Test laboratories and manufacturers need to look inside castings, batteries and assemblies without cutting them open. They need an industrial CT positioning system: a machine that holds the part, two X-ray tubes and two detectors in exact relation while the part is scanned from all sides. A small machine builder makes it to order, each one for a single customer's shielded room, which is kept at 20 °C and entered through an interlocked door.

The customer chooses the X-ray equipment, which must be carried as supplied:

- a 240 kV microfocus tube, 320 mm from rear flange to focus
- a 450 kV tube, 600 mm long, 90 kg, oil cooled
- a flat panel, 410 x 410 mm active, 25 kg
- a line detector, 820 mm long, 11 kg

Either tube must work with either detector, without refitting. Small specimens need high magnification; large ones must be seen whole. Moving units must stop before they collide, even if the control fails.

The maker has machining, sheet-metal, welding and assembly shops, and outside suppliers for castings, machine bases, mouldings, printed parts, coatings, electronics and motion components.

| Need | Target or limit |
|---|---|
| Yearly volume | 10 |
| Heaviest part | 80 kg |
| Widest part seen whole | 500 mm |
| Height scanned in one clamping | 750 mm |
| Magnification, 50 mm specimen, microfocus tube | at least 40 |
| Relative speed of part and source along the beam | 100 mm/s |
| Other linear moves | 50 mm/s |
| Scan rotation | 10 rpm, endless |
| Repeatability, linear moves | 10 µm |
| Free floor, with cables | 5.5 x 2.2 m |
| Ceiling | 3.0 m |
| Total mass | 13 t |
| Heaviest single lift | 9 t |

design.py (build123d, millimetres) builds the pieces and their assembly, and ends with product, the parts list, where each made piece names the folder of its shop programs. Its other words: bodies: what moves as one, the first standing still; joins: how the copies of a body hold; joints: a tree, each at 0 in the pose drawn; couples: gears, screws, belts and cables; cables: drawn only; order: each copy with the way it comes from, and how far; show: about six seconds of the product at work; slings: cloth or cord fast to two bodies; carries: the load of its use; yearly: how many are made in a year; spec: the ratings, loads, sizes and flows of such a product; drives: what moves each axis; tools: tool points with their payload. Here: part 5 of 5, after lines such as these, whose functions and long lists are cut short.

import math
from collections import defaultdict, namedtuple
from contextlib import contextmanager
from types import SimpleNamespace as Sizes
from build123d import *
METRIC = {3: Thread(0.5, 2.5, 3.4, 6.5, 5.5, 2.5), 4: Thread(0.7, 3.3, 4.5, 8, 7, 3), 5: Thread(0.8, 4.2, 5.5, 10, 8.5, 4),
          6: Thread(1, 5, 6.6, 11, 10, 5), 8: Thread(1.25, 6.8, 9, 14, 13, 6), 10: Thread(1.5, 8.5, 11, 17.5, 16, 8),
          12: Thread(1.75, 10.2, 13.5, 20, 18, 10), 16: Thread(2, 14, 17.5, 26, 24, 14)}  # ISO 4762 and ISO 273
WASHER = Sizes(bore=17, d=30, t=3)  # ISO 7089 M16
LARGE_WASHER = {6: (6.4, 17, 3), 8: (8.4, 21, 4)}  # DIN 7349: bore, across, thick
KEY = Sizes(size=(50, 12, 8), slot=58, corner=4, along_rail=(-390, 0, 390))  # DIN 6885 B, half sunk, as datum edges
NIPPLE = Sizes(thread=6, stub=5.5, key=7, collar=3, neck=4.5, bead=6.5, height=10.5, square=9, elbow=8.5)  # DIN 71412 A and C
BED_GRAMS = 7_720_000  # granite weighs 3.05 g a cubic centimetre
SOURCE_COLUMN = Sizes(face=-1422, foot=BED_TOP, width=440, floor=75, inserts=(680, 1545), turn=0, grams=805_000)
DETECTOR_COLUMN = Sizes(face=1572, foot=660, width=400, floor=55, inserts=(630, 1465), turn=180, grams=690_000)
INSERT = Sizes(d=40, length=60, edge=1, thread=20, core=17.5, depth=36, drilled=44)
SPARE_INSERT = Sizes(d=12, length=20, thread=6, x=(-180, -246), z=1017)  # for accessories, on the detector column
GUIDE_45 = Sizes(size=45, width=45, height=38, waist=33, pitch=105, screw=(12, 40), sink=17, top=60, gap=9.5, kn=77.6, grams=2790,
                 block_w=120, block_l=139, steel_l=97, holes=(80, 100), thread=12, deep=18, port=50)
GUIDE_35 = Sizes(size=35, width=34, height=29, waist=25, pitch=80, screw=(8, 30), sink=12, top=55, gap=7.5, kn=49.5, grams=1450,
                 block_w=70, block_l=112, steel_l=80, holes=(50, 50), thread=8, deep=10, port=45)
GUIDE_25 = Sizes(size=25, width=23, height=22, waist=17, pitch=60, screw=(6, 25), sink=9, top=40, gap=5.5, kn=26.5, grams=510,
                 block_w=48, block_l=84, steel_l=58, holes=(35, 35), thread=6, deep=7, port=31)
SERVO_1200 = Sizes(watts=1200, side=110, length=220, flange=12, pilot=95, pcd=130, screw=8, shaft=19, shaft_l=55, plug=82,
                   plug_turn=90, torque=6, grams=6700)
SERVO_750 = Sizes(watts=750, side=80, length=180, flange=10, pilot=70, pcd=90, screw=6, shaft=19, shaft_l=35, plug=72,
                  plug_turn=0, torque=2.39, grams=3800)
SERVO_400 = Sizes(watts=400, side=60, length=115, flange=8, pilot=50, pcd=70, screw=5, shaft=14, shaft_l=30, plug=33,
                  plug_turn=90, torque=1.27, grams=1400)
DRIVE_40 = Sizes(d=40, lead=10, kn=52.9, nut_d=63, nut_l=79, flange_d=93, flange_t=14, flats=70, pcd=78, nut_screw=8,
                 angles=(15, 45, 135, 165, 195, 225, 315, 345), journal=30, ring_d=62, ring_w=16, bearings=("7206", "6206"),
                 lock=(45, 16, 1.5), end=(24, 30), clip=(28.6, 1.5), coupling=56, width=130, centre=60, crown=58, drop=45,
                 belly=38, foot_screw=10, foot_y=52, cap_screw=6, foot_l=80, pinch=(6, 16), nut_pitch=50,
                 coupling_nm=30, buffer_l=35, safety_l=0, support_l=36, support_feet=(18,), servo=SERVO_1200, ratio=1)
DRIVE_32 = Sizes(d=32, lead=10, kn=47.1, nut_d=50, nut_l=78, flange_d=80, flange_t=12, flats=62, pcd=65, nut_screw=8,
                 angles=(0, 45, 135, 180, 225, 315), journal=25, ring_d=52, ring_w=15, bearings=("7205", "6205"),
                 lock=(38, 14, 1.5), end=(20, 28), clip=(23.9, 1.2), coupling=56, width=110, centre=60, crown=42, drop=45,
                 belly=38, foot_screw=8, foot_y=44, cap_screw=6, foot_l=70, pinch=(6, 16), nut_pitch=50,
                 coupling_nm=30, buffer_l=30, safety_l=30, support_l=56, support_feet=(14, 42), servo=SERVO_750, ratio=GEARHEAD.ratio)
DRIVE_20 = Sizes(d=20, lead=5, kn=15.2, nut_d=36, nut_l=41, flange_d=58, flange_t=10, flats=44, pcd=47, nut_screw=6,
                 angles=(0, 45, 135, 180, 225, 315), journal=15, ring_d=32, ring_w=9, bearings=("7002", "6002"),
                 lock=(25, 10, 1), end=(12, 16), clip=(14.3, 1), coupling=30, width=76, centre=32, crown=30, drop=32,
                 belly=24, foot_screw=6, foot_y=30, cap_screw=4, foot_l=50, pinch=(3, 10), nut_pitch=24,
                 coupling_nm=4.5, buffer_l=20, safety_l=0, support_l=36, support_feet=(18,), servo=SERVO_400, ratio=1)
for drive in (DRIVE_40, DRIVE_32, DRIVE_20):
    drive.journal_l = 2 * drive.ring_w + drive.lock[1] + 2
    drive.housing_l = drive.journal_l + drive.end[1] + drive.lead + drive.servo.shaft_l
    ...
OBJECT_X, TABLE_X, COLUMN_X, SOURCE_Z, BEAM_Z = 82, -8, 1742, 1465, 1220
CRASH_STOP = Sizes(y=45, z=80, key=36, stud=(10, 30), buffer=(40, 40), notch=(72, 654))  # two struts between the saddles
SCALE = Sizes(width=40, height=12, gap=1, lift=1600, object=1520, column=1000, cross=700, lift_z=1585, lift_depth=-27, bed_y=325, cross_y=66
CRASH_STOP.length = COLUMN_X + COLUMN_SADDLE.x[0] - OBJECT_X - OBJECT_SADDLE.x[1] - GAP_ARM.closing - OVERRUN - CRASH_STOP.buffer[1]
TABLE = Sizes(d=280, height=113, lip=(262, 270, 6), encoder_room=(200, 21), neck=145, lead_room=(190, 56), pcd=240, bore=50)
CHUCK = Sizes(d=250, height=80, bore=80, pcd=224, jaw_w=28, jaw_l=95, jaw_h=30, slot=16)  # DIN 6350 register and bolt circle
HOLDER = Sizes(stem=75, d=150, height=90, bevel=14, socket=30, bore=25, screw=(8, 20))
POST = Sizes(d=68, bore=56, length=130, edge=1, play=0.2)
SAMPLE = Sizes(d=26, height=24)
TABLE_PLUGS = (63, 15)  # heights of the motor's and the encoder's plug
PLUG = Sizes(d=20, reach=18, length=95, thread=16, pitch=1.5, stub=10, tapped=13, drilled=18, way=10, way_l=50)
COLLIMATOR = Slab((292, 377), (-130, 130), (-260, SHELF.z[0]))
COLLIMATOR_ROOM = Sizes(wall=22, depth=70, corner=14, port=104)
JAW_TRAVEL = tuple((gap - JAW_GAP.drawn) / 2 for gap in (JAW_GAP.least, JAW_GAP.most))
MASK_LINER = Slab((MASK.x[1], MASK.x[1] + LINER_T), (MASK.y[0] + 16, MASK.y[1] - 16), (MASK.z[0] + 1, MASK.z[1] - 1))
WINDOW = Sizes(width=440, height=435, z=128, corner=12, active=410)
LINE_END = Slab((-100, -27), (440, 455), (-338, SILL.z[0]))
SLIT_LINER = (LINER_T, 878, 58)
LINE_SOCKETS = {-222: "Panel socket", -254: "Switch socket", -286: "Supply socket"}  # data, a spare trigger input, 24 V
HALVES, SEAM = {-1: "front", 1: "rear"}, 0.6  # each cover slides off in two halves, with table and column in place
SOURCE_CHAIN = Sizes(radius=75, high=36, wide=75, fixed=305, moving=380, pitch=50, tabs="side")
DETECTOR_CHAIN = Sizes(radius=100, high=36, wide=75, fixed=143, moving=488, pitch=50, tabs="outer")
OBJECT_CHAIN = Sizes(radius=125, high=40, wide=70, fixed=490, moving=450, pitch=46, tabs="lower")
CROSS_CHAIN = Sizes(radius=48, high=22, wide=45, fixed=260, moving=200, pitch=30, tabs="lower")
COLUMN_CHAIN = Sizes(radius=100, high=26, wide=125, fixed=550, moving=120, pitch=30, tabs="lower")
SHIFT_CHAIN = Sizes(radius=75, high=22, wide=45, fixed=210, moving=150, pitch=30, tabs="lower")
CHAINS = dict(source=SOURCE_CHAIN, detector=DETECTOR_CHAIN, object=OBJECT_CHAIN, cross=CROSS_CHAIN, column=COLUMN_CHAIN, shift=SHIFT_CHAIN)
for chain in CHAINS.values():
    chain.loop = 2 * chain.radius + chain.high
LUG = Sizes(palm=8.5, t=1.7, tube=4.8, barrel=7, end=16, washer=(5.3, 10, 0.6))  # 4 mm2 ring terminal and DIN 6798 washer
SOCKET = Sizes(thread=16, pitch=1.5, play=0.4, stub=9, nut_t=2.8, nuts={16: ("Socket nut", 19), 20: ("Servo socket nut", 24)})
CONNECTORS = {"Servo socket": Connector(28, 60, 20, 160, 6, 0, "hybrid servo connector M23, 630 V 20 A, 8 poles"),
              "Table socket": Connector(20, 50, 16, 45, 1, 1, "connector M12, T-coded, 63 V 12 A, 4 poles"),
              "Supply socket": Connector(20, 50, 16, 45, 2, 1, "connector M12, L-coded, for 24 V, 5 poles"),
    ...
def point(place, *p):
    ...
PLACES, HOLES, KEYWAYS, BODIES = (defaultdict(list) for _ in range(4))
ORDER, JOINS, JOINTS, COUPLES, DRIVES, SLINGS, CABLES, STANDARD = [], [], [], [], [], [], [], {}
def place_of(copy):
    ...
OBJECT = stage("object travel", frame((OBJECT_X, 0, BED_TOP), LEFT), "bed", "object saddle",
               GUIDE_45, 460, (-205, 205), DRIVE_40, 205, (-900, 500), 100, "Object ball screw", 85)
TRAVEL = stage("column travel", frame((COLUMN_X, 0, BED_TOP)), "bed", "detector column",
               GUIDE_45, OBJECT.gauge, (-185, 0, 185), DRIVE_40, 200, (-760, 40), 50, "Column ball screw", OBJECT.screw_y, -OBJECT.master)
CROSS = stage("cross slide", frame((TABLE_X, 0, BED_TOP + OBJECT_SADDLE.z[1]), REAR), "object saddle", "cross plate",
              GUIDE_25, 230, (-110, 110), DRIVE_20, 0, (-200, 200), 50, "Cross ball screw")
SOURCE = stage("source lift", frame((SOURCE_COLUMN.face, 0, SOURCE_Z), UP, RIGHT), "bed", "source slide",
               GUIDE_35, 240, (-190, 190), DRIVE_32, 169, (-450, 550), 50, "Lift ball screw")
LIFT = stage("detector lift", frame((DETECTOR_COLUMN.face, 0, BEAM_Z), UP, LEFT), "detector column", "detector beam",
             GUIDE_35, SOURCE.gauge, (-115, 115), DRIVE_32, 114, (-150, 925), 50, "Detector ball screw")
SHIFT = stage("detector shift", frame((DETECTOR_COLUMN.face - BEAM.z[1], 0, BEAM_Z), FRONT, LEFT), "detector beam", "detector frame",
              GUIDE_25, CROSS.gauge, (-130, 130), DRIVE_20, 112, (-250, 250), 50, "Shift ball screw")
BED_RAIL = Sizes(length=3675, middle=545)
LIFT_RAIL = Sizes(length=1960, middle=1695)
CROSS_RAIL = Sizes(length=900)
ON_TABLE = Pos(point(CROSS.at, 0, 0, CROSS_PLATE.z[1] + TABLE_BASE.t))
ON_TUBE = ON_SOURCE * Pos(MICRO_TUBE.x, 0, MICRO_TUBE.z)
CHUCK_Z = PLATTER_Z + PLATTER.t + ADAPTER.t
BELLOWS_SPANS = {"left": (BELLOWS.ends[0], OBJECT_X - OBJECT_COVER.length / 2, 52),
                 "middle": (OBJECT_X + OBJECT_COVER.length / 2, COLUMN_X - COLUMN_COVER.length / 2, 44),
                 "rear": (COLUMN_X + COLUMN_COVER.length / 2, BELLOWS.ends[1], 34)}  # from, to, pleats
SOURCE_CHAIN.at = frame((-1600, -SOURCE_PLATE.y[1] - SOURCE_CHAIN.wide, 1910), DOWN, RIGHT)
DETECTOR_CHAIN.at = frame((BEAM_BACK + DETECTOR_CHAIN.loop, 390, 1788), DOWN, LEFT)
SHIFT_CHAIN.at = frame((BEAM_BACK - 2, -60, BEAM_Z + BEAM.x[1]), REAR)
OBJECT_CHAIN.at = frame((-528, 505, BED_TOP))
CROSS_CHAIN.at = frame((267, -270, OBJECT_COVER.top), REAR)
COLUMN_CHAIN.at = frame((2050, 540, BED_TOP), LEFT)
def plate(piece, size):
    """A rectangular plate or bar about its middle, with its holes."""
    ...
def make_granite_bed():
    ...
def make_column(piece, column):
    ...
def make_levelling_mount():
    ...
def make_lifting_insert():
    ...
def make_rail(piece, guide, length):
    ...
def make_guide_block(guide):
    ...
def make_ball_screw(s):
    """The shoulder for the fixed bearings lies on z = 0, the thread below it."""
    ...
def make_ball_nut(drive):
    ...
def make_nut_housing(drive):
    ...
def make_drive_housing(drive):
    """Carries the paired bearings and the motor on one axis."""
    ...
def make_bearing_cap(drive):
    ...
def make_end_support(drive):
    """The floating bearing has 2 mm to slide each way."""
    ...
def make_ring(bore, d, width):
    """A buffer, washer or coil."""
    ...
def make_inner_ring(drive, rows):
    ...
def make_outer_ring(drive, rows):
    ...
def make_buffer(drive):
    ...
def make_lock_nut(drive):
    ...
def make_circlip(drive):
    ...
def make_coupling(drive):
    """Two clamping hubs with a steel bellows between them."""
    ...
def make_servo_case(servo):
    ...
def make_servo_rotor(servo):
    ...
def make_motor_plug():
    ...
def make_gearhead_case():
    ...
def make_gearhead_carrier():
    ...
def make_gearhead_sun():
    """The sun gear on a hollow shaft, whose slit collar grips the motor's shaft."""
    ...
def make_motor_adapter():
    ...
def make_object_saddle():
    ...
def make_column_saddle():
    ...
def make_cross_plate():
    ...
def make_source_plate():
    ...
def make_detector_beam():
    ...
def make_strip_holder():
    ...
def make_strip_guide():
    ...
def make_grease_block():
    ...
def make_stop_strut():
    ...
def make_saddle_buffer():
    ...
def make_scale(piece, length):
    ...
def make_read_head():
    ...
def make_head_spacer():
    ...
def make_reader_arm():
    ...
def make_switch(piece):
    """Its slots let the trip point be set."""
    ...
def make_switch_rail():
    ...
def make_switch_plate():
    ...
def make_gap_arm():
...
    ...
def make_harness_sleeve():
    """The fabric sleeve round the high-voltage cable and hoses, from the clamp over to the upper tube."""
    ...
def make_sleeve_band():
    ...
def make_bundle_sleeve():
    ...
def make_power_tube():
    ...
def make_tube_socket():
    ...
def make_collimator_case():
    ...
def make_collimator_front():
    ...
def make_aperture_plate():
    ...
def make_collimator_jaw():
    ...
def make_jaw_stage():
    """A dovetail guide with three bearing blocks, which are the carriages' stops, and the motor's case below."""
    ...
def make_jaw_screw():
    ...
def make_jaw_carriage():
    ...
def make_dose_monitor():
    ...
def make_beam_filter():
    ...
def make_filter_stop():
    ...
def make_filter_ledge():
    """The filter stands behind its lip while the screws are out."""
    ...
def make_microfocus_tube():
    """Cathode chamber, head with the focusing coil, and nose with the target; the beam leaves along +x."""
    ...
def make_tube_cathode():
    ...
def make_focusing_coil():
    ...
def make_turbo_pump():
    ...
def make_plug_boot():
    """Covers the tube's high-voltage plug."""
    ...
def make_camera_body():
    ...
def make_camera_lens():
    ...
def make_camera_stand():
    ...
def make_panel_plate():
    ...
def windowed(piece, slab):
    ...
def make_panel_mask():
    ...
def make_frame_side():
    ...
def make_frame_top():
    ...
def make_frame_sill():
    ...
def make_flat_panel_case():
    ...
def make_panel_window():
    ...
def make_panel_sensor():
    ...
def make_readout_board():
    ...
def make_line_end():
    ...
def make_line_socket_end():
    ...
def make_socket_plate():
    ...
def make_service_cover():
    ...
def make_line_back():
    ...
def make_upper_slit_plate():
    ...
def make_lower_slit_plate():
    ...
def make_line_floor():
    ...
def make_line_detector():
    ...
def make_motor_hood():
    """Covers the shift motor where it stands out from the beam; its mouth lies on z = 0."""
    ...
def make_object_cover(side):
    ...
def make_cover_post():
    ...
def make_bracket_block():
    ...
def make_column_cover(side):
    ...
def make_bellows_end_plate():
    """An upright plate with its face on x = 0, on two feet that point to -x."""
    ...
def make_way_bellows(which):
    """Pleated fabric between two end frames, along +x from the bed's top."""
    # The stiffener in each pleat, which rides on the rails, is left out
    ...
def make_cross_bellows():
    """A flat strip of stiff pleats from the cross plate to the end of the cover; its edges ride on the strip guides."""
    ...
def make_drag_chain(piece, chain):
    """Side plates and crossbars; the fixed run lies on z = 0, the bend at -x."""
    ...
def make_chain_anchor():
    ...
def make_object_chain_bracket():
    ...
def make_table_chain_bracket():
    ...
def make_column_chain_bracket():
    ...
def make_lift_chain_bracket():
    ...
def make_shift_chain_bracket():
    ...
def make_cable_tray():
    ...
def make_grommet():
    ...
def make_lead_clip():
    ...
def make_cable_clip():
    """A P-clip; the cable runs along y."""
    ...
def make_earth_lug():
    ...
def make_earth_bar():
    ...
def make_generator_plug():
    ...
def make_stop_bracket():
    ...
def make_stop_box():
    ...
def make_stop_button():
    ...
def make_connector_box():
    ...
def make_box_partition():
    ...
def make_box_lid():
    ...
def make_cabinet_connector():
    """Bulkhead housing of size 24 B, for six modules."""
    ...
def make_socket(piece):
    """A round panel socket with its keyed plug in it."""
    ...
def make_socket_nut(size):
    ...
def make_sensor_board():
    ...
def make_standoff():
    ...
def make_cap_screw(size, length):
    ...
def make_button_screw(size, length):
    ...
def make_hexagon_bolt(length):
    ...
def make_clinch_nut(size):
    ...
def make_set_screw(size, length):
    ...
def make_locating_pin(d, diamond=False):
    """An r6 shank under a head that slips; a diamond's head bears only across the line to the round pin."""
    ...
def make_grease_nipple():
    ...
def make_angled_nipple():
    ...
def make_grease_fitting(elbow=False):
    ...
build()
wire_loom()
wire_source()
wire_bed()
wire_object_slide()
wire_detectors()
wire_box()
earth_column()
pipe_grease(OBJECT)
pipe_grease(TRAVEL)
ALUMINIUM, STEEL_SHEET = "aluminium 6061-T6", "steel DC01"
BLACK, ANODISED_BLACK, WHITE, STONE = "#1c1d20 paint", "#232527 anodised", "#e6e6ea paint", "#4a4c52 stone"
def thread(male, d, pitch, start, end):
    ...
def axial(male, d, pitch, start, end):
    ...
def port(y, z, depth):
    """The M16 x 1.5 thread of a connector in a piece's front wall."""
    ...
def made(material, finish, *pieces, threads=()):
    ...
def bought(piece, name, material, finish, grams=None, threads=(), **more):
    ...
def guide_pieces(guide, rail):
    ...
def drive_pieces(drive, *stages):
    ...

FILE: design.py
def bill_of_materials():
    gearhead = "planetary gearbox 80 mm, 5:1, 50 N m"
    scale = "absolute linear encoder, scale and read head, 5 V"
    torque_motor = "frameless direct-drive ring motor 150 mm, slow winding, 48 V 4 A, 9 N m"
    bearing = "bolted crossed roller bearing 115 x 240 x 28, static 135 kN"
    encoder = "absolute angle encoder, 127 mm taper-mounted ring with two read heads, 5 V"
    chuck = "three-jaw scroll chuck 250, DIN 6350"
    power_tube = "sealed bipolar X-ray source unit 450 kV 1500 W, oil cooled"
    micro_tube = "microfocus X-ray source unit 240 kV 280 W with turbo pump, water cooled"
    panel = "digital X-ray detector unit 410 x 410, 24 V"
    camera = "industrial camera with lens, 24 V 3 W"
    stop = "emergency stop button in a box, two NC contacts, 24 V"
    jaw_stage = "twin-carriage lead screw stage, left and right hand 6 x 1, with 28 mm stepper motor 24 V 0.1 N m and encoder"
    plug_thread, grease_thread = [axial(True, PLUG.thread, PLUG.pitch, 0, -PLUG.stub)], [axial(True, NIPPLE.thread, METRIC[NIPPLE.thread].pitch, 0, -NIPPLE.stub)]
    (grub, grub_l), (stud, stud_l) = HOLDER.screw, CRASH_STOP.stud
    grub_ends = [(0, POST.d / 2 + y, HOLDER.height - HOLDER.socket / 2) for y in (grub_l, 0)]
    pieces = (
        # A stone works makes bed and columns to these sizes; its bonded steel inserts and dowel bushes are drawn as holes in the stone
        bought("Granite bed", "granite machine bed 4600 x 1250 x 450, lapped to DIN 876 grade 00, with threaded inserts", "granite", STONE, BED_GRAMS)
        | bought("Source column", "granite column 2135 x 440 x 320, lapped, with threaded inserts", "granite", STONE, SOURCE_COLUMN.grams)
        | bought("Detector column", "granite column 2025 x 400 x 320, lapped, with threaded inserts", "granite", STONE, DETECTOR_COLUMN.grams)
        | bought("Levelling mount", "wedge levelling mount 200 x 200 with isolating pad, 40 kN", "cast iron", "dark grey paint", 18000)
        | guide_pieces(GUIDE_45, "Bed rail") | guide_pieces(GUIDE_35, "Lift rail") | guide_pieces(GUIDE_25, "Cross rail")
        | drive_pieces(DRIVE_40, OBJECT, TRAVEL) | drive_pieces(DRIVE_32, SOURCE, LIFT) | drive_pieces(DRIVE_20, CROSS, SHIFT)
        | bought("Gearhead case", gearhead, "steel", "blackened steel", 1300)
        | bought("Gearhead carrier", gearhead, "steel", "bright steel", 700)
        | bought("Gearhead sun", gearhead, "steel", "bright steel", 150)
        | bought("Read head", scale, "aluminium", "dark grey paint", 120)
        | bought("Limit switch", "inductive limit switch 40 x 26 x 20, slotted, head set to top or side, 3 mm on all metals, 24 V, NC", "PBT", "#d8cf3a plastic", 45)
        | bought("Gap switch", "inductive safety switch 40 x 26 x 20, two monitored outputs, PL d, 3 mm, 24 V", "PBT", "#d8cf3a plastic", 50)
        | bought("Saddle buffer", "polyurethane buffer 40 x 40, 90 Shore A, with M10 stud", "TPU", "#30302e plastic", 90,
                 [axial(True, stud, METRIC[stud].pitch, 0, -stud_l / 2)])
        | bought("Datum key", "parallel key DIN 6885 B 12 x 8 x 50", "steel", "bright steel")
        | bought("Grease nipple", "grease nipple DIN 71412 A, M6", "steel", "zinc steel", 3.1, grease_thread)
        | bought("Angled nipple", "grease nipple DIN 71412 C, M6", "steel", "zinc steel", 9, grease_thread)
        | bought("Grease fitting", "straight push-in grease fitting M6 for 4 mm line", "brass", "nickel", 9, grease_thread)
        | bought("Grease elbow", "swivel push-in grease elbow M6 for 4 mm line", "brass", "nickel", 14, grease_thread)
        | bought("Spare insert", "bonded threaded insert M6, 12 x 20", "stainless steel", "stainless steel",
                 threads=[axial(False, SPARE_INSERT.thread, METRIC[SPARE_INSERT.thread].pitch, 0, SPARE_INSERT.length)])
        | bought("Table stator", torque_motor, "laminated silicon steel", "steel", 877)
        | bought("Table winding", torque_motor, "copper, potted", "copper", 355)
        | bought("Table rotor", torque_motor, "steel ring with neodymium magnets", "nickel", 603)
        | bought("Table bearing outer", bearing, "bearing steel", "ground steel", 3971)
        | bought("Table bearing inner", bearing, "bearing steel", "ground steel", 2829)
        | bought("Encoder ring", encoder, "stainless steel", "steel")
        | bought("Encoder reader", encoder, "zinc die casting", "zinc", 32)
        | bought("Elbow plug", "angled power connector M17, 4 poles, with M16 socket", "brass", "nickel", 140, plug_thread)
        | bought("Encoder plug", "angled signal connector M17, 17 poles, with M16 socket", "brass", "nickel", 140, plug_thread)
        | bought("Cabinet connector", "heavy-duty modular connector 24 B, six modules, coding pins, bulkhead, 500 V", "aluminium", "grey paint", 380)
        | bought("Chuck body", chuck, "steel", "bright steel", 23000) | bought("Chuck jaw", chuck, "steel", "grey steel")
        | bought("Foam block", "polystyrene foam sample support", "foam", "white plastic", 15, prop=True)
        | bought("Sample", "specimen under test", "aluminium", "grey paint", prop=True)
        | bought("Power tube", power_tube, "steel, lead lined", "#b3201c paint", 90000) | bought("Tube socket", power_tube, "steel", "stainless steel", 1800)
        | bought("Microfocus tube", micro_tube, "stainless steel", "stainless steel") | bought("Tube cathode", micro_tube, "ceramic", "white plastic", 900)
        | bought("Focusing coil", micro_tube, "copper", "copper", 3500) | bought("Turbo pump", micro_tube, "aluminium", "aluminium", 2400)
        | bought("Plug boot", micro_tube, "rubber", "#24252b rubber", 2500)
        # The sleeve and the cable and hoses that fill it are one solid
        | bought("Harness sleeve", "zipped fabric cable sleeve over the 240 kV cable and hoses", "fabric", "#2b2c31 rubber", 3000)
        | bought("Bundle sleeve", "moulded cuff over the 450 kV cables and oil hoses", "rubber", "#2b2c31 rubber")
        | bought("Sleeve band", "stainless hose clip 90, 40 wide", "stainless steel", "stainless steel")
        | bought("Collimator jaw", "tungsten heavy alloy shielding block 177 x 50 x 20", "tungsten", "grey steel", 3100)
        | bought("Aperture plate", "tungsten heavy alloy aperture 136 x 136 x 15", "tungsten", "grey steel", 3650)
        | bought("Jaw stage", jaw_stage, "aluminium", BLACK, 350) | bought("Jaw screw", jaw_stage, "steel", "bright steel")
        | bought("Jaw carriage", jaw_stage, "bronze", "bronze")
        | bought("Mask liner", "painted lead shielding sheet 10 mm, cut to 678 x 579 with its window", "lead", BLACK, 22800)
        | bought("Slit liner", "painted lead shielding strip 878 x 58 x 10", "lead", BLACK, 5800)
        | bought("Camera body", camera, "aluminium", "#3f7fc8 paint", 160) | bought("Camera lens", camera, "aluminium", BLACK, 120)
        | bought("Flat panel case", panel, "aluminium", BLACK, 22000) | bought("Panel window", panel, "carbon fibre", "#55585a plastic", 600)
        | bought("Panel sensor", panel, "glass", "#d8cf9a plastic", 1600) | bought("Readout board", panel, "FR4", "green plastic", 400)
        | bought("Line detector", "X-ray line detector array 820 mm with tungsten slit, 24 V", "aluminium", "dark grey paint", 11000)
        | bought("Dose monitor", "photodiode dose monitor module, 24 V", "aluminium", BLACK, 110)
        | bought("Generator plug", "high-voltage cable plug with conical insulator", "epoxy", "#3a2c26 plastic", 2500)
        | bought("Grommet", "cable grommet for a 40 mm hole in 2 mm sheet", "rubber", "black rubber")
        | bought("Lead clip", "self-adhesive cable clip 18 x 18 for a 5 mm lead", "PA6", "white plastic")
        | bought("Cable clip", "nylon P-clip 12 mm, 10 wide, M4, black", "PA6", "black plastic", 0.95)
        | bought("Earth lug", "bare ring terminal 4 mm2, M5", "copper, tinned", "tin", 1.5)
        | bought("Serrated lock washer", "serrated lock washer DIN 6798 A 5.3", "spring steel", "zinc steel")  # drawn pressed flat
        # The button latches inside its unit and is drawn released, with no joint
        | bought("Stop box", stop, "ABS", "yellow plastic", 111) | bought("Stop button", stop, "PA6", "red plastic", 28)
        | made("aluminium 7075-T6", "anodised aluminium", "Object saddle", "Column saddle")
        | made(ALUMINIUM, "anodised aluminium", "Source plate", "Strip holder", "Head spacer", "Reader arm", "Switch plate",
               "Shelf gusset", "Cradle cheek", "Tube cradle", "Tube riser", "Clamp base", "Clamp cap", "Filter stop", "Camera stand",
               "Gap arm", "Cover post", "Bracket block", "Filter ledge")
        | made(ALUMINIUM, ANODISED_BLACK, "Cross plate", "Motor adapter", "Switch rail", "Table base", "Platter", "Tube shelf", "Chain anchor",
               "Panel plate", "Panel mask", "Frame side", "Frame top", "Frame sill", "Line end", "Line floor", "Switch flag",
               "Shelf rib", "Strip guide", "Grease block")
        | made(ALUMINIUM, "#85888e anodised", "Detector beam")
        | made(ALUMINIUM, ANODISED_BLACK, "Table housing", threads=[port(-TABLE.d / 2, z, PLUG.tapped) for z in TABLE_PLUGS])
        | made(ALUMINIUM, ANODISED_BLACK, "Line socket end", threads=[port(-LINE_END.size[1] / 2, z - LINE_END.centre.Z, LINE_END.size[1]) for z in LINE_SOCKETS])
        | made(ALUMINIUM, "#8c1f45 paint", "Collimator case", threads=[port(COLLIMATOR.y[0], 0, COLLIMATOR_ROOM.wall)])
        | made(ALUMINIUM, "#7d8583 paint", "Collimator front")
        | made("aluminium 6063-T6", "anodised aluminium", "Cable boom") | made("copper", "copper", "Beam filter", "Earth bar")
        | made("stainless steel 303", "stainless steel", "Lifting insert", threads=[axial(False, INSERT.thread, INSERT.thread - INSERT.core, 0, -INSERT.depth)])
        | made("steel C45", "bright steel", "Table spindle", "Chuck adapter", "Encoder hub", "Stop strut")
        | made("acetal (POM)", "black plastic", "Box partition")
        | made("acetal (POM)", "black plastic", "Sample holder", threads=[thread(False, grub, METRIC[grub].pitch, *grub_ends)])
        | made("acrylic", "#d9d7dc plastic", "Sample post")
        | made("mild steel S235", "#2c302f paint", "Line back", "Upper slit plate", "Lower slit plate")
        | made("PA12", "#e3c52c paint", "Motor hood") | made("FR4", "green plastic", "Sensor board")
        | made(STEEL_SHEET, WHITE, *(f"{cover} cover {half}" for cover in ("Object", "Column") for half in HALVES.values()), "Connector box", "Box lid")
        | made(STEEL_SHEET, BLACK, "Cable tray", "Socket plate", "Service cover")
        | made("mild steel S235", BLACK, "Bellows end plate", "Object chain bracket", "Table chain bracket", "Column chain bracket", "Lift chain bracket",
               "Shift chain bracket", "Stop bracket"))
    for size, (_, d, t) in LARGE_WASHER.items():
        pieces |= bought(f"Large washer M{size}", f"thick washer DIN 7349 M{size}, {d} x {t}", "steel", "zinc steel")
    for piece, c in CONNECTORS.items():
        pieces |= bought(piece, f"{c.name}, with M{c.thread} socket", "brass", "nickel", c.grams, [axial(True, c.thread, SOCKET.pitch, 0, -SOCKET.stub)])
    for size, (piece, key) in SOCKET.nuts.items():
        pieces |= bought(piece, f"hex lock nut M{size}x{SOCKET.pitch}, {key} across flats, {SOCKET.nut_t} high", "brass", "nickel",
                         threads=[axial(False, size, SOCKET.pitch, 0, SOCKET.nut_t)])
    for d in (6, 8, 12):
        for piece, head in (("Locating pin", "round"), ("Diamond pin", "diamond")):
            pieces |= bought(f"{piece} {d}", f"hardened and ground locating dowel {d} r6 x {3 * d}, {head} head e7", "steel", "ground steel")
    for which in ("lift", "object", "column", "cross"):
        pieces |= bought(f"Scale {which}", scale, "aluminium", WHITE if which == "lift" else BLACK)
    for which in (*BELLOWS_SPANS, "cross"):
        pieces |= bought(f"Folding bellows {which}", f"pleated way cover of coated fabric with end frames, {which}", "fabric", "#17161a rubber", flexible=True)
    for which, chain in CHAINS.items():
        pieces |= bought(f"Cable drag chain {which}", f"drag chain {chain.high} x {chain.wide}, R{chain.radius}, with end brackets", "PA6", "black plastic", flexible=True)
    standard = STANDARD | {"Foot washer": "ISO7089 M16", "Foot bolt M16x80": "ISO4017 M16x80", "Foot bolt M16x100": "ISO4017 M16x100", "Standoff": "STANDOFF M3x8"}
    return pieces | {piece: {"bought": name} for piece, name in standard.items()}


def copies(piece, shape):
    return [place * shape for place in PLACES[piece]]


if __name__ == "__main__":
    assembly = Compound(children=[
        *copies("Folding bellows cross", make_cross_bellows()),  # Folding bellows cross
        *copies("Cable drag chain detector", make_drag_chain("Cable drag chain detector", DETECTOR_CHAIN)),  # Cable drag chain detector
        *copies("Cable drag chain shift", make_drag_chain("Cable drag chain shift", SHIFT_CHAIN)),  # Cable drag chain shift
        *copies("Cable drag chain source", make_drag_chain("Cable drag chain source", SOURCE_CHAIN)),  # Cable drag chain source
        *copies("Folding bellows left", make_way_bellows("left")),  # Folding bellows left
        *copies("Folding bellows middle", make_way_bellows("middle")),  # Folding bellows middle
        *copies("Folding bellows rear", make_way_bellows("rear")),  # Folding bellows rear
        *copies("Cable drag chain object", make_drag_chain("Cable drag chain object", OBJECT_CHAIN)),  # Cable drag chain object
        *copies("Cable drag chain cross", make_drag_chain("Cable drag chain cross", CROSS_CHAIN)),  # Cable drag chain cross
        *copies("Cable drag chain column", make_drag_chain("Cable drag chain column", COLUMN_CHAIN)),  # Cable drag chain column
        *copies("Levelling mount", make_levelling_mount()),  # Levelling mount
        *copies("Granite bed", make_granite_bed()),  # Granite bed
        *copies("Bed rail", make_rail("Bed rail", GUIDE_45, BED_RAIL.length)),  # Bed rail
        *copies("Limit switch", make_switch("Limit switch")),  # Limit switch
        *copies("Guide block 45", make_guide_block(GUIDE_45)),  # Guide block 45
        *copies("Object ball screw", make_ball_screw(OBJECT)),  # Object ball screw
        *copies("Ball nut 40", make_ball_nut(DRIVE_40)),  # Ball nut 40
        *copies("Nut housing 40", make_nut_housing(DRIVE_40)),  # Nut housing 40
        *copies("Buffer 40", make_buffer(DRIVE_40)),  # Buffer 40
        *copies("Bearing cap 40", make_bearing_cap(DRIVE_40)),  # Bearing cap 40
        *copies("Paired bearing inner 40", make_inner_ring(DRIVE_40, 2)),  # Paired bearing inner 40
        *copies("Paired bearing outer 40", make_outer_ring(DRIVE_40, 2)),  # Paired bearing outer 40
        *copies("Drive housing 40", make_drive_housing(DRIVE_40)),  # Drive housing 40
        *copies("Lock nut 40", make_lock_nut(DRIVE_40)),  # Lock nut 40
        *copies("End support 40", make_end_support(DRIVE_40)),  # End support 40
        *copies("End bearing inner 40", make_inner_ring(DRIVE_40, 1)),  # End bearing inner 40
        *copies("End bearing outer 40", make_outer_ring(DRIVE_40, 1)),  # End bearing outer 40
        *copies("Circlip 40", make_circlip(DRIVE_40)),  # Circlip 40
        *copies("Coupling 40", make_coupling(DRIVE_40)),  # Coupling 40
        *copies("Servo case 1200", make_servo_case(SERVO_1200)),  # Servo case 1200
        *copies("Servo rotor 1200", make_servo_rotor(SERVO_1200)),  # Servo rotor 1200
        *copies("Scale object", make_scale("Scale object", SCALE.object)),  # Scale object
        *copies("Read head", make_read_head()),  # Read head
        *copies("Head spacer", make_head_spacer()),  # Head spacer
        *copies("Object saddle", make_object_saddle()),  # Object saddle
        *copies("Cross rail", make_rail("Cross rail", GUIDE_25, CROSS_RAIL.length)),  # Cross rail
        *copies("Guide block 25", make_guide_block(GUIDE_25)),  # Guide block 25
        *copies("Cross ball screw", make_ball_screw(CROSS)),  # Cross ball screw
        *copies("Ball nut 20", make_ball_nut(DRIVE_20)),  # Ball nut 20
        *copies("Nut housing 20", make_nut_housing(DRIVE_20)),  # Nut housing 20
        *copies("Buffer 20", make_buffer(DRIVE_20)),  # Buffer 20
        *copies("Bearing cap 20", make_bearing_cap(DRIVE_20)),  # Bearing cap 20
        *copies("Paired bearing inner 20", make_inner_ring(DRIVE_20, 2)),  # Paired bearing inner 20
        *copies("Paired bearing outer 20", make_outer_ring(DRIVE_20, 2)),  # Paired bearing outer 20
        *copies("Drive housing 20", make_drive_housing(DRIVE_20)),  # Drive housing 20
        *copies("Lock nut 20", make_lock_nut(DRIVE_20)),  # Lock nut 20
        *copies("End support 20", make_end_support(DRIVE_20)),  # End support 20
        *copies("End bearing inner 20", make_inner_ring(DRIVE_20, 1)),  # End bearing inner 20
        *copies("End bearing outer 20", make_outer_ring(DRIVE_20, 1)),  # End bearing outer 20
        *copies("Circlip 20", make_circlip(DRIVE_20)),  # Circlip 20
        *copies("Coupling 20", make_coupling(DRIVE_20)),  # Coupling 20
        *copies("Servo case 400", make_servo_case(SERVO_400)),  # Servo case 400
        *copies("Servo rotor 400", make_servo_rotor(SERVO_400)),  # Servo rotor 400
        *copies("Scale cross", make_scale("Scale cross", SCALE.cross)),  # Scale cross
        *copies("Cross plate", make_cross_plate()),  # Cross plate
        *copies("Strip holder", make_strip_holder()),  # Strip holder
        *copies("Cover post", make_cover_post()),  # Cover post
        *copies("Serrated lock washer", make_ring(*LUG.washer)),  # Serrated lock washer
        *copies("Earth lug", make_earth_lug()),  # Earth lug
        *copies("Column ball screw", make_ball_screw(TRAVEL)),  # Column ball screw
        *copies("Scale column", make_scale("Scale column", SCALE.column)),  # Scale column
        *copies("Column saddle", make_column_saddle()),  # Column saddle
        *copies("Gap arm", make_gap_arm()),  # Gap arm
        *copies("Lead clip", make_lead_clip()),  # Lead clip
        *copies("Detector column", make_column("Detector column", DETECTOR_COLUMN)),  # Detector column
        *copies("Foot washer", make_ring(WASHER.bore, WASHER.d, WASHER.t)),  # Foot washer
        *copies("Foot bolt M16x80", make_hexagon_bolt(80)),  # Foot bolt M16x80
        *copies("Lifting insert", make_lifting_insert()),  # Lifting insert
        *copies("Lift rail", make_rail("Lift rail", GUIDE_35, LIFT_RAIL.length)),  # Lift rail
        *copies("Cable clip", make_cable_clip()),  # Cable clip
        *copies("Guide block 35", make_guide_block(GUIDE_35)),  # Guide block 35
        *copies("Lift ball screw", make_ball_screw(SOURCE)),  # Lift ball screw
        *copies("Detector ball screw", make_ball_screw(LIFT)),  # Detector ball screw
        *copies("Ball nut 32", make_ball_nut(DRIVE_32)),  # Ball nut 32
        *copies("Nut housing 32", make_nut_housing(DRIVE_32)),  # Nut housing 32
        *copies("Buffer 32", make_buffer(DRIVE_32)),  # Buffer 32

        *copies("Bearing cap 32", make_bearing_cap(DRIVE_32)),  # Bearing cap 32
        *copies("Paired bearing inner 32", make_inner_ring(DRIVE_32, 2)),  # Paired bearing inner 32
        *copies("Paired bearing outer 32", make_outer_ring(DRIVE_32, 2)),  # Paired bearing outer 32
        *copies("Drive housing 32", make_drive_housing(DRIVE_32)),  # Drive housing 32
        *copies("Lock nut 32", make_lock_nut(DRIVE_32)),  # Lock nut 32
        *copies("End support 32", make_end_support(DRIVE_32)),  # End support 32
        *copies("End bearing inner 32", make_inner_ring(DRIVE_32, 1)),  # End bearing inner 32
        *copies("End bearing outer 32", make_outer_ring(DRIVE_32, 1)),  # End bearing outer 32
        *copies("Circlip 32", make_circlip(DRIVE_32)),  # Circlip 32
        *copies("Coupling 32", make_coupling(DRIVE_32)),  # Coupling 32
        *copies("Gearhead case", make_gearhead_case()),  # Gearhead case
        *copies("Gearhead carrier", make_gearhead_carrier()),  # Gearhead carrier
        *copies("Gearhead sun", make_gearhead_sun()),  # Gearhead sun
        *copies("Motor adapter", make_motor_adapter()),  # Motor adapter
        *copies("Servo case 750", make_servo_case(SERVO_750)),  # Servo case 750
        *copies("Servo rotor 750", make_servo_rotor(SERVO_750)),  # Servo rotor 750
        *copies("Scale lift", make_scale("Scale lift", SCALE.lift)),  # Scale lift
        *copies("Switch rail", make_switch_rail()),  # Switch rail
        *copies("Switch plate", make_switch_plate()),  # Switch plate
        *copies("Bracket block", make_bracket_block()),  # Bracket block
        *copies("Column cover front", make_column_cover(-1)),  # Column cover front
        *copies("Column cover rear", make_column_cover(1)),  # Column cover rear
        *copies("Detector beam", make_detector_beam()),  # Detector beam
        *copies("Reader arm", make_reader_arm()),  # Reader arm
        *copies("Switch flag", make_switch_flag()),  # Switch flag
        *copies("Shift ball screw", make_ball_screw(SHIFT)),  # Shift ball screw
        *copies("Motor hood", make_motor_hood()),  # Motor hood
        *copies("Lift chain bracket", make_lift_chain_bracket()),  # Lift chain bracket
        *copies("Stop bracket", make_stop_bracket()),  # Stop bracket
        *copies("Stop box", make_stop_box()),  # Stop box
        *copies("Stop button", make_stop_button()),  # Stop button
        *copies("Panel plate", make_panel_plate()),  # Panel plate
        *copies("Frame side", make_frame_side()),  # Frame side
        *copies("Shift chain bracket", make_shift_chain_bracket()),  # Shift chain bracket
        *copies("Flat panel case", make_flat_panel_case()),  # Flat panel case
        *copies("Panel window", make_panel_window()),  # Panel window
        *copies("Panel sensor", make_panel_sensor()),  # Panel sensor
        *copies("Readout board", make_readout_board()),  # Readout board
        *copies("Panel mask", make_panel_mask()),  # Panel mask
        *copies("Frame top", make_frame_top()),  # Frame top
        *copies("Frame sill", make_frame_sill()),  # Frame sill
        *copies("Camera stand", make_camera_stand()),  # Camera stand
        *copies("Camera body", make_camera_body()),  # Camera body
        *copies("Camera lens", make_camera_lens()),  # Camera lens
        *copies("Line back", make_line_back()),  # Line back
        *copies("Line detector", make_line_detector()),  # Line detector
        *copies("Line end", make_line_end()),  # Line end
        *copies("Line socket end", make_line_socket_end()),  # Line socket end
        *copies("Upper slit plate", make_upper_slit_plate()),  # Upper slit plate
        *copies("Lower slit plate", make_lower_slit_plate()),  # Lower slit plate
        *copies("Line floor", make_line_floor()),  # Line floor
        *copies("Panel socket", make_socket("Panel socket")),  # Panel socket
        *copies("Bellows end plate", make_bellows_end_plate()),  # Bellows end plate
        *copies("Source column", make_column("Source column", SOURCE_COLUMN)),  # Source column
        *copies("Foot bolt M16x100", make_hexagon_bolt(100)),  # Foot bolt M16x100
        *copies("Source plate", make_source_plate()),  # Source plate
        *copies("Tube shelf", make_tube_shelf()),  # Tube shelf
        *copies("Shelf gusset", make_shelf_gusset()),  # Shelf gusset
        *copies("Cradle cheek", make_cradle_cheek()),  # Cradle cheek
        *copies("Tube cradle", make_tube_cradle()),  # Tube cradle
        *copies("Cable boom", make_cable_boom()),  # Cable boom
        *copies("Large washer M8", make_ring(*LARGE_WASHER[8])),  # Large washer M8
        *copies("Tube socket", make_tube_socket()),  # Tube socket
        *copies("Power tube", make_power_tube()),  # Power tube
        *copies("Collimator case", make_collimator_case()),  # Collimator case
        *copies("Collimator jaw", make_collimator_jaw()),  # Collimator jaw
        *copies("Dose monitor", make_dose_monitor()),  # Dose monitor
        *copies("Collimator front", make_collimator_front()),  # Collimator front
        *copies("Beam filter", make_beam_filter()),  # Beam filter
        *copies("Filter stop", make_filter_stop()),  # Filter stop
        *copies("Tube riser", make_tube_riser()),  # Tube riser
        *copies("Tube cathode", make_tube_cathode()),  # Tube cathode
        *copies("Focusing coil", make_focusing_coil()),  # Focusing coil
        *copies("Turbo pump", make_turbo_pump()),  # Turbo pump
        *copies("Microfocus tube", make_microfocus_tube()),  # Microfocus tube
        *copies("Plug boot", make_plug_boot()),  # Plug boot
        *copies("Clamp base", make_clamp_base()),  # Clamp base
        *copies("Large washer M6", make_ring(*LARGE_WASHER[6])),  # Large washer M6
        *copies("Harness sleeve", make_harness_sleeve()),  # Harness sleeve
        *copies("Clamp cap", make_clamp_cap()),  # Clamp cap
        *copies("Chain anchor", make_chain_anchor()),  # Chain anchor
        *copies("Table housing", make_table_housing()),  # Table housing
        *copies("Table stator", make_table_stator()),  # Table stator
        *copies("Table winding", make_table_winding()),  # Table winding
        *copies("Table bearing outer", make_table_bearing_outer()),  # Table bearing outer
        *copies("Table bearing inner", make_table_bearing_inner()),  # Table bearing inner
        *copies("Table spindle", make_table_spindle()),  # Table spindle
        *copies("Table rotor", make_table_rotor()),  # Table rotor
        *copies("Encoder ring", make_encoder_ring()),  # Encoder ring
        *copies("Table base", make_table_base()),  # Table base
        *copies("Encoder reader", make_encoder_reader()),  # Encoder reader
        *copies("Elbow plug", make_elbow_plug()),  # Elbow plug
        *copies("Platter", make_platter()),  # Platter
        *copies("Chuck adapter", make_chuck_adapter()),  # Chuck adapter
        *copies("Chuck jaw", make_chuck_jaw()),  # Chuck jaw
        *copies("Chuck body", make_chuck_body()),  # Chuck body
        *copies("Sample holder", make_sample_holder()),  # Sample holder
        *copies("Sample post", make_sample_post()),  # Sample post
        *copies("Foam block", make_foam_block()),  # Foam block
        *copies("Sample", make_sample()),  # Sample
        *copies("Object cover front", make_object_cover(-1)),  # Object cover front
        *copies("Object cover rear", make_object_cover(1)),  # Object cover rear
        *copies("Grommet", make_grommet()),  # Grommet
        *copies("Object chain bracket", make_object_chain_bracket()),  # Object chain bracket
        *copies("Table chain bracket", make_table_chain_bracket()),  # Table chain bracket
        *copies("Column chain bracket", make_column_chain_bracket()),  # Column chain bracket
        *copies("Connector box", make_connector_box()),  # Connector box
        *copies("Standoff", make_standoff()),  # Standoff
        *copies("Socket nut", make_socket_nut(16)),  # Socket nut
        *copies("Sensor board", make_sensor_board()),  # Sensor board
        *copies("Box lid", make_box_lid()),  # Box lid
        *copies("Cabinet connector", make_cabinet_connector()),  # Cabinet connector
        *copies("Cable tray", make_cable_tray()),  # Cable tray
        *copies("Generator plug", make_generator_plug()),  # Generator plug
        *copies("Gap switch", make_switch("Gap switch")),  # Gap switch
        *copies("Datum key", plate("Datum key", KEY.size)),  # Datum key
        *copies("Grease elbow", make_grease_fitting(elbow=True)),  # Grease elbow
        *copies("Spare insert", make_ring(SPARE_INSERT.thread, SPARE_INSERT.d, SPARE_INSERT.length)),  # Spare insert
        *copies("Encoder plug", make_elbow_plug()),  # Encoder plug
        *copies("Mask liner", windowed("Mask liner", MASK_LINER)),  # Mask liner
        *copies("Slit liner", plate("Slit liner", SLIT_LINER)),  # Slit liner
        *copies("Servo socket nut", make_socket_nut(20)),  # Servo socket nut
        *copies("Stop strut", make_stop_strut()),  # Stop strut
        *copies("Saddle buffer", make_saddle_buffer()),  # Saddle buffer
        *copies("Grease block", make_grease_block()),  # Grease block
        *copies("Grease nipple", make_grease_nipple()),  # Grease nipple
        *copies("Angled nipple", make_angled_nipple()),  # Angled nipple
        *copies("Grease fitting", make_grease_fitting()),  # Grease fitting
        *copies("Strip guide", make_strip_guide()),  # Strip guide
        *copies("Encoder hub", make_encoder_hub()),  # Encoder hub
        *copies("Motor plug", make_motor_plug()),  # Motor plug
        *copies("Shelf rib", make_shelf_rib()),  # Shelf rib
        *copies("Sleeve band", make_sleeve_band()),  # Sleeve band
        *copies("Bundle sleeve", make_bundle_sleeve()),  # Bundle sleeve
        *copies("Aperture plate", make_aperture_plate()),  # Aperture plate
        *copies("Jaw stage", make_jaw_stage()),  # Jaw stage
        *copies("Jaw screw", make_jaw_screw()),  # Jaw screw
        *copies("Jaw carriage", make_jaw_carriage()),  # Jaw carriage
        *copies("Filter ledge", make_filter_ledge()),  # Filter ledge
        *copies("Socket plate", make_socket_plate()),  # Socket plate
        *copies("Service cover", make_service_cover()),  # Service cover
        *copies("Earth bar", make_earth_bar()),  # Earth bar
        *copies("Box partition", make_box_partition()),  # Box partition
        *copies("Servo socket", make_socket("Servo socket")),  # Servo socket
        *copies("Table socket", make_socket("Table socket")),  # Table socket
        *copies("Supply socket", make_socket("Supply socket")),  # Supply socket
        *copies("Switch socket", make_socket("Switch socket")),  # Switch socket
        *copies("Safety socket", make_socket("Safety socket")),  # Safety socket
        *copies("Scale socket", make_socket("Scale socket")),  # Scale socket
        *copies("Ring socket", make_socket("Ring socket")),  # Ring socket
        *copies("Collimator socket", make_socket("Collimator socket")),  # Collimator socket
        *copies("Locating pin 6", make_locating_pin(6)),  # Locating pin 6
        *copies("Diamond pin 6", make_locating_pin(6, diamond=True)),  # Diamond pin 6
        *copies("Locating pin 8", make_locating_pin(8)),  # Locating pin 8
        *copies("Diamond pin 8", make_locating_pin(8, diamond=True)),  # Diamond pin 8
        *copies("Locating pin 12", make_locating_pin(12)),  # Locating pin 12
        *copies("Diamond pin 12", make_locating_pin(12, diamond=True)),  # Diamond pin 12
        *copies("Button screw M4x6", make_button_screw(4, 6)),  # Button screw M4x6
        *copies("Button screw M4x8", make_button_screw(4, 8)),  # Button screw M4x8
        *copies("Button screw M4x10", make_button_screw(4, 10)),  # Button screw M4x10
        *copies("Button screw M4x12", make_button_screw(4, 12)),  # Button screw M4x12
        *copies("Button screw M4x16", make_button_screw(4, 16)),  # Button screw M4x16
        *copies("Button screw M5x8", make_button_screw(5, 8)),  # Button screw M5x8
        *copies("Button screw M5x10", make_button_screw(5, 10)),  # Button screw M5x10
        *copies("Button screw M5x12", make_button_screw(5, 12)),  # Button screw M5x12
        *copies("Cap screw M3x6", make_cap_screw(3, 6)),  # Cap screw M3x6
        *copies("Cap screw M3x8", make_cap_screw(3, 8)),  # Cap screw M3x8
        *copies("Cap screw M3x10", make_cap_screw(3, 10)),  # Cap screw M3x10
        *copies("Cap screw M3x16", make_cap_screw(3, 16)),  # Cap screw M3x16
        *copies("Cap screw M3x25", make_cap_screw(3, 25)),  # Cap screw M3x25
        *copies("Cap screw M4x10", make_cap_screw(4, 10)),  # Cap screw M4x10
        *copies("Cap screw M4x12", make_cap_screw(4, 12)),  # Cap screw M4x12
        *copies("Cap screw M4x16", make_cap_screw(4, 16)),  # Cap screw M4x16
        *copies("Cap screw M4x20", make_cap_screw(4, 20)),  # Cap screw M4x20
        *copies("Cap screw M4x25", make_cap_screw(4, 25)),  # Cap screw M4x25
        *copies("Cap screw M4x30", make_cap_screw(4, 30)),  # Cap screw M4x30
        *copies("Cap screw M4x50", make_cap_screw(4, 50)),  # Cap screw M4x50
        *copies("Cap screw M4x70", make_cap_screw(4, 70)),  # Cap screw M4x70
        *copies("Cap screw M5x16", make_cap_screw(5, 16)),  # Cap screw M5x16
        *copies("Cap screw M5x20", make_cap_screw(5, 20)),  # Cap screw M5x20
        *copies("Cap screw M5x30", make_cap_screw(5, 30)),  # Cap screw M5x30
        *copies("Cap screw M5x45", make_cap_screw(5, 45)),  # Cap screw M5x45
        *copies("Cap screw M5x50", make_cap_screw(5, 50)),  # Cap screw M5x50
        *copies("Cap screw M6x12", make_cap_screw(6, 12)),  # Cap screw M6x12
        *copies("Cap screw M6x16", make_cap_screw(6, 16)),  # Cap screw M6x16
        *copies("Cap screw M6x20", make_cap_screw(6, 20)),  # Cap screw M6x20
        *copies("Cap screw M6x25", make_cap_screw(6, 25)),  # Cap screw M6x25
        *copies("Cap screw M6x30", make_cap_screw(6, 30)),  # Cap screw M6x30
        *copies("Cap screw M6x45", make_cap_screw(6, 45)),  # Cap screw M6x45
        *copies("Cap screw M6x50", make_cap_screw(6, 50)),  # Cap screw M6x50
        *copies("Cap screw M6x60", make_cap_screw(6, 60)),  # Cap screw M6x60
        *copies("Cap screw M6x80", make_cap_screw(6, 80)),  # Cap screw M6x80
        *copies("Cap screw M8x20", make_cap_screw(8, 20)),  # Cap screw M8x20
        *copies("Cap screw M8x25", make_cap_screw(8, 25)),  # Cap screw M8x25
        *copies("Cap screw M8x30", make_cap_screw(8, 30)),  # Cap screw M8x30
        *copies("Cap screw M8x35", make_cap_screw(8, 35)),  # Cap screw M8x35
        *copies("Cap screw M8x40", make_cap_screw(8, 40)),  # Cap screw M8x40
        *copies("Cap screw M8x45", make_cap_screw(8, 45)),  # Cap screw M8x45
        *copies("Cap screw M8x50", make_cap_screw(8, 50)),  # Cap screw M8x50
        *copies("Cap screw M8x70", make_cap_screw(8, 70)),  # Cap screw M8x70
        *copies("Cap screw M8x80", make_cap_screw(8, 80)),  # Cap screw M8x80
        *copies("Cap screw M10x40", make_cap_screw(10, 40)),  # Cap screw M10x40
        *copies("Cap screw M10x45", make_cap_screw(10, 45)),  # Cap screw M10x45
        *copies("Cap screw M10x50", make_cap_screw(10, 50)),  # Cap screw M10x50
        *copies("Cap screw M10x80", make_cap_screw(10, 80)),  # Cap screw M10x80
        *copies("Cap screw M12x40", make_cap_screw(12, 40)),  # Cap screw M12x40
        *copies("Cap screw M12x50", make_cap_screw(12, 50)),  # Cap screw M12x50
        *copies("Cap screw M12x80", make_cap_screw(12, 80)),  # Cap screw M12x80
        *copies("Clinch nut M4", make_clinch_nut(4)),  # Clinch nut M4
        *copies("Clinch nut M5", make_clinch_nut(5)),  # Clinch nut M5
        *copies("Set screw M8x20", make_set_screw(8, 20)),  # Set screw M8x20
        *copies("Set screw M10x30", make_set_screw(10, 30)),  # Set screw M10x30
    ])

SAMPLE_Z = place_of("Sample-1").position.Z + SAMPLE.height / 2


def beam_at(z):
    """Both lifts' places when the upper focus and the panel's middle lie at one height."""
    return {"source lift": z - ON_TUBE.position.Z, "detector lift": z - BEAM_Z - WINDOW.z}


product = {
    "name": "Granite CT positioning system with two X-ray tubes",
    "yearly": 10,
    "pieces": bill_of_materials(),
    "bodies": BODIES,
    "joins": JOINS,
    # Object and column share their rails: gap switch and crash stop let them close by 900 mm in all, and each range is given alone
    "joints": JOINTS,
    "couples": COUPLES,
    "drives": DRIVES,
    "tools": [{"on": "Chuck body-1", "at": point(ON_TABLE, 0, 0, CHUCK_Z + CHUCK.height), "payload_kg": 80}],
    # The bellows fold, and the drag chains roll on hinged links; each is one flexible piece slung between its two bodies
    "slings": SLINGS,
    # Supply rails. Drives, controller and safety relay stand in a cabinet of their own, behind the three coded 24 B connectors of the box:
    # one with a module for each servo; one for four Ethernet links, 24 V and the table; one for encoders (three modules), safety, board and collimator.
    #   325 V DC link from 230 V mains behind a 16 A breaker: six servo drives.   48 V, fused at 6 A: the table's drive.
    #   24 V, 10 A, fused by branch: brakes, panel, line detector, cameras, pump, collimator, and through fuse F1 of the sensor board the limit switches.
    #   5 V, 0.5 A from each drive: its scale or ring encoder.   240 kV, +225 kV and -225 kV, with water, oil and backing vacuum: the three generator plugs.
    # Object and column motors (6 A, 15 A peak): drives 1 and 2, orange 12 mm hybrid cables through the bed's ducts.
    # Lift motors (4.5 A, 11 A peak): drives 3 and 4, whose brake outputs give 0.5 A; orange 12 mm hybrid cables down the columns.
    # Cross and shift motors (2.8 A, 7 A peak): drives 5 and 6, orange 10 mm hybrid cables through the chains.
    # Table motor (4 A, limited to 5.4 A), commutated by its ring: drive 7, orange 6 mm cable of 4 x 0.5 mm2 through the cross and object chains.
    # Six read heads and the ring's two: encoder inputs of the drives, 5 and 6 mm leads.
    # Twelve limit switches, a series pair for each axis: terminals J2 to J7 of the sensor board, yellow 5 mm leads.
    # Earth: 4 mm2 leads to box, lid, trays, object saddle and its chain bracket, and through the column's bar to its saddle, covers, chain brackets
    # and beam; each motor through a core of its cable; the tubes through their bundles.
    # The shielded room's interlocked door guards the open lift screws and the carriages. Its interlock acts on both channels of the safety relay;
    # with the door open, a held enabling switch gives back the drives' torque and frees the brakes, but not the high voltage, at no more than 10 mm/s and 1 rpm.
    # Two emergency stops and the gap switch: both channels of the safety relay, which cuts the high voltage and the drives' torque and drops the brakes.
    # Panel, line detector and detector camera: Ethernet and 24 V through the shift, detector and column chains.
    # Jaw motor (0.7 A, stepper driver 8), its encoder and the dose monitor: one 8 mm lead; source camera and pump: a 5 mm lead each; all in the source chain.
    "cables": CABLES,
    "order": ORDER,
    "show": [{"move": {**beam_at(SAMPLE_Z - SAMPLE.height), "object travel": -250, "column travel": -450}, "seconds": 1.5},
             {"move": {"cross slide": 90, "detector shift": -250}, "seconds": 1},
             {"move": {"cross slide": 0, "detector shift": 0}, "seconds": 0.7},
             {"move": {"rotation": 720, **beam_at(SAMPLE_Z + SAMPLE.height)}, "seconds": 2.5, "steady": True},
             {"move": {"source lift": 0, "detector lift": 0, "object travel": 0, "column travel": 0, "upper jaw": JAW_TRAVEL[0]}, "seconds": 1.3}],
    "carries": [{"on": ["Chuck body-1"], "newtons": 785}],
    "spec": {"grams": 11_500_000},
}
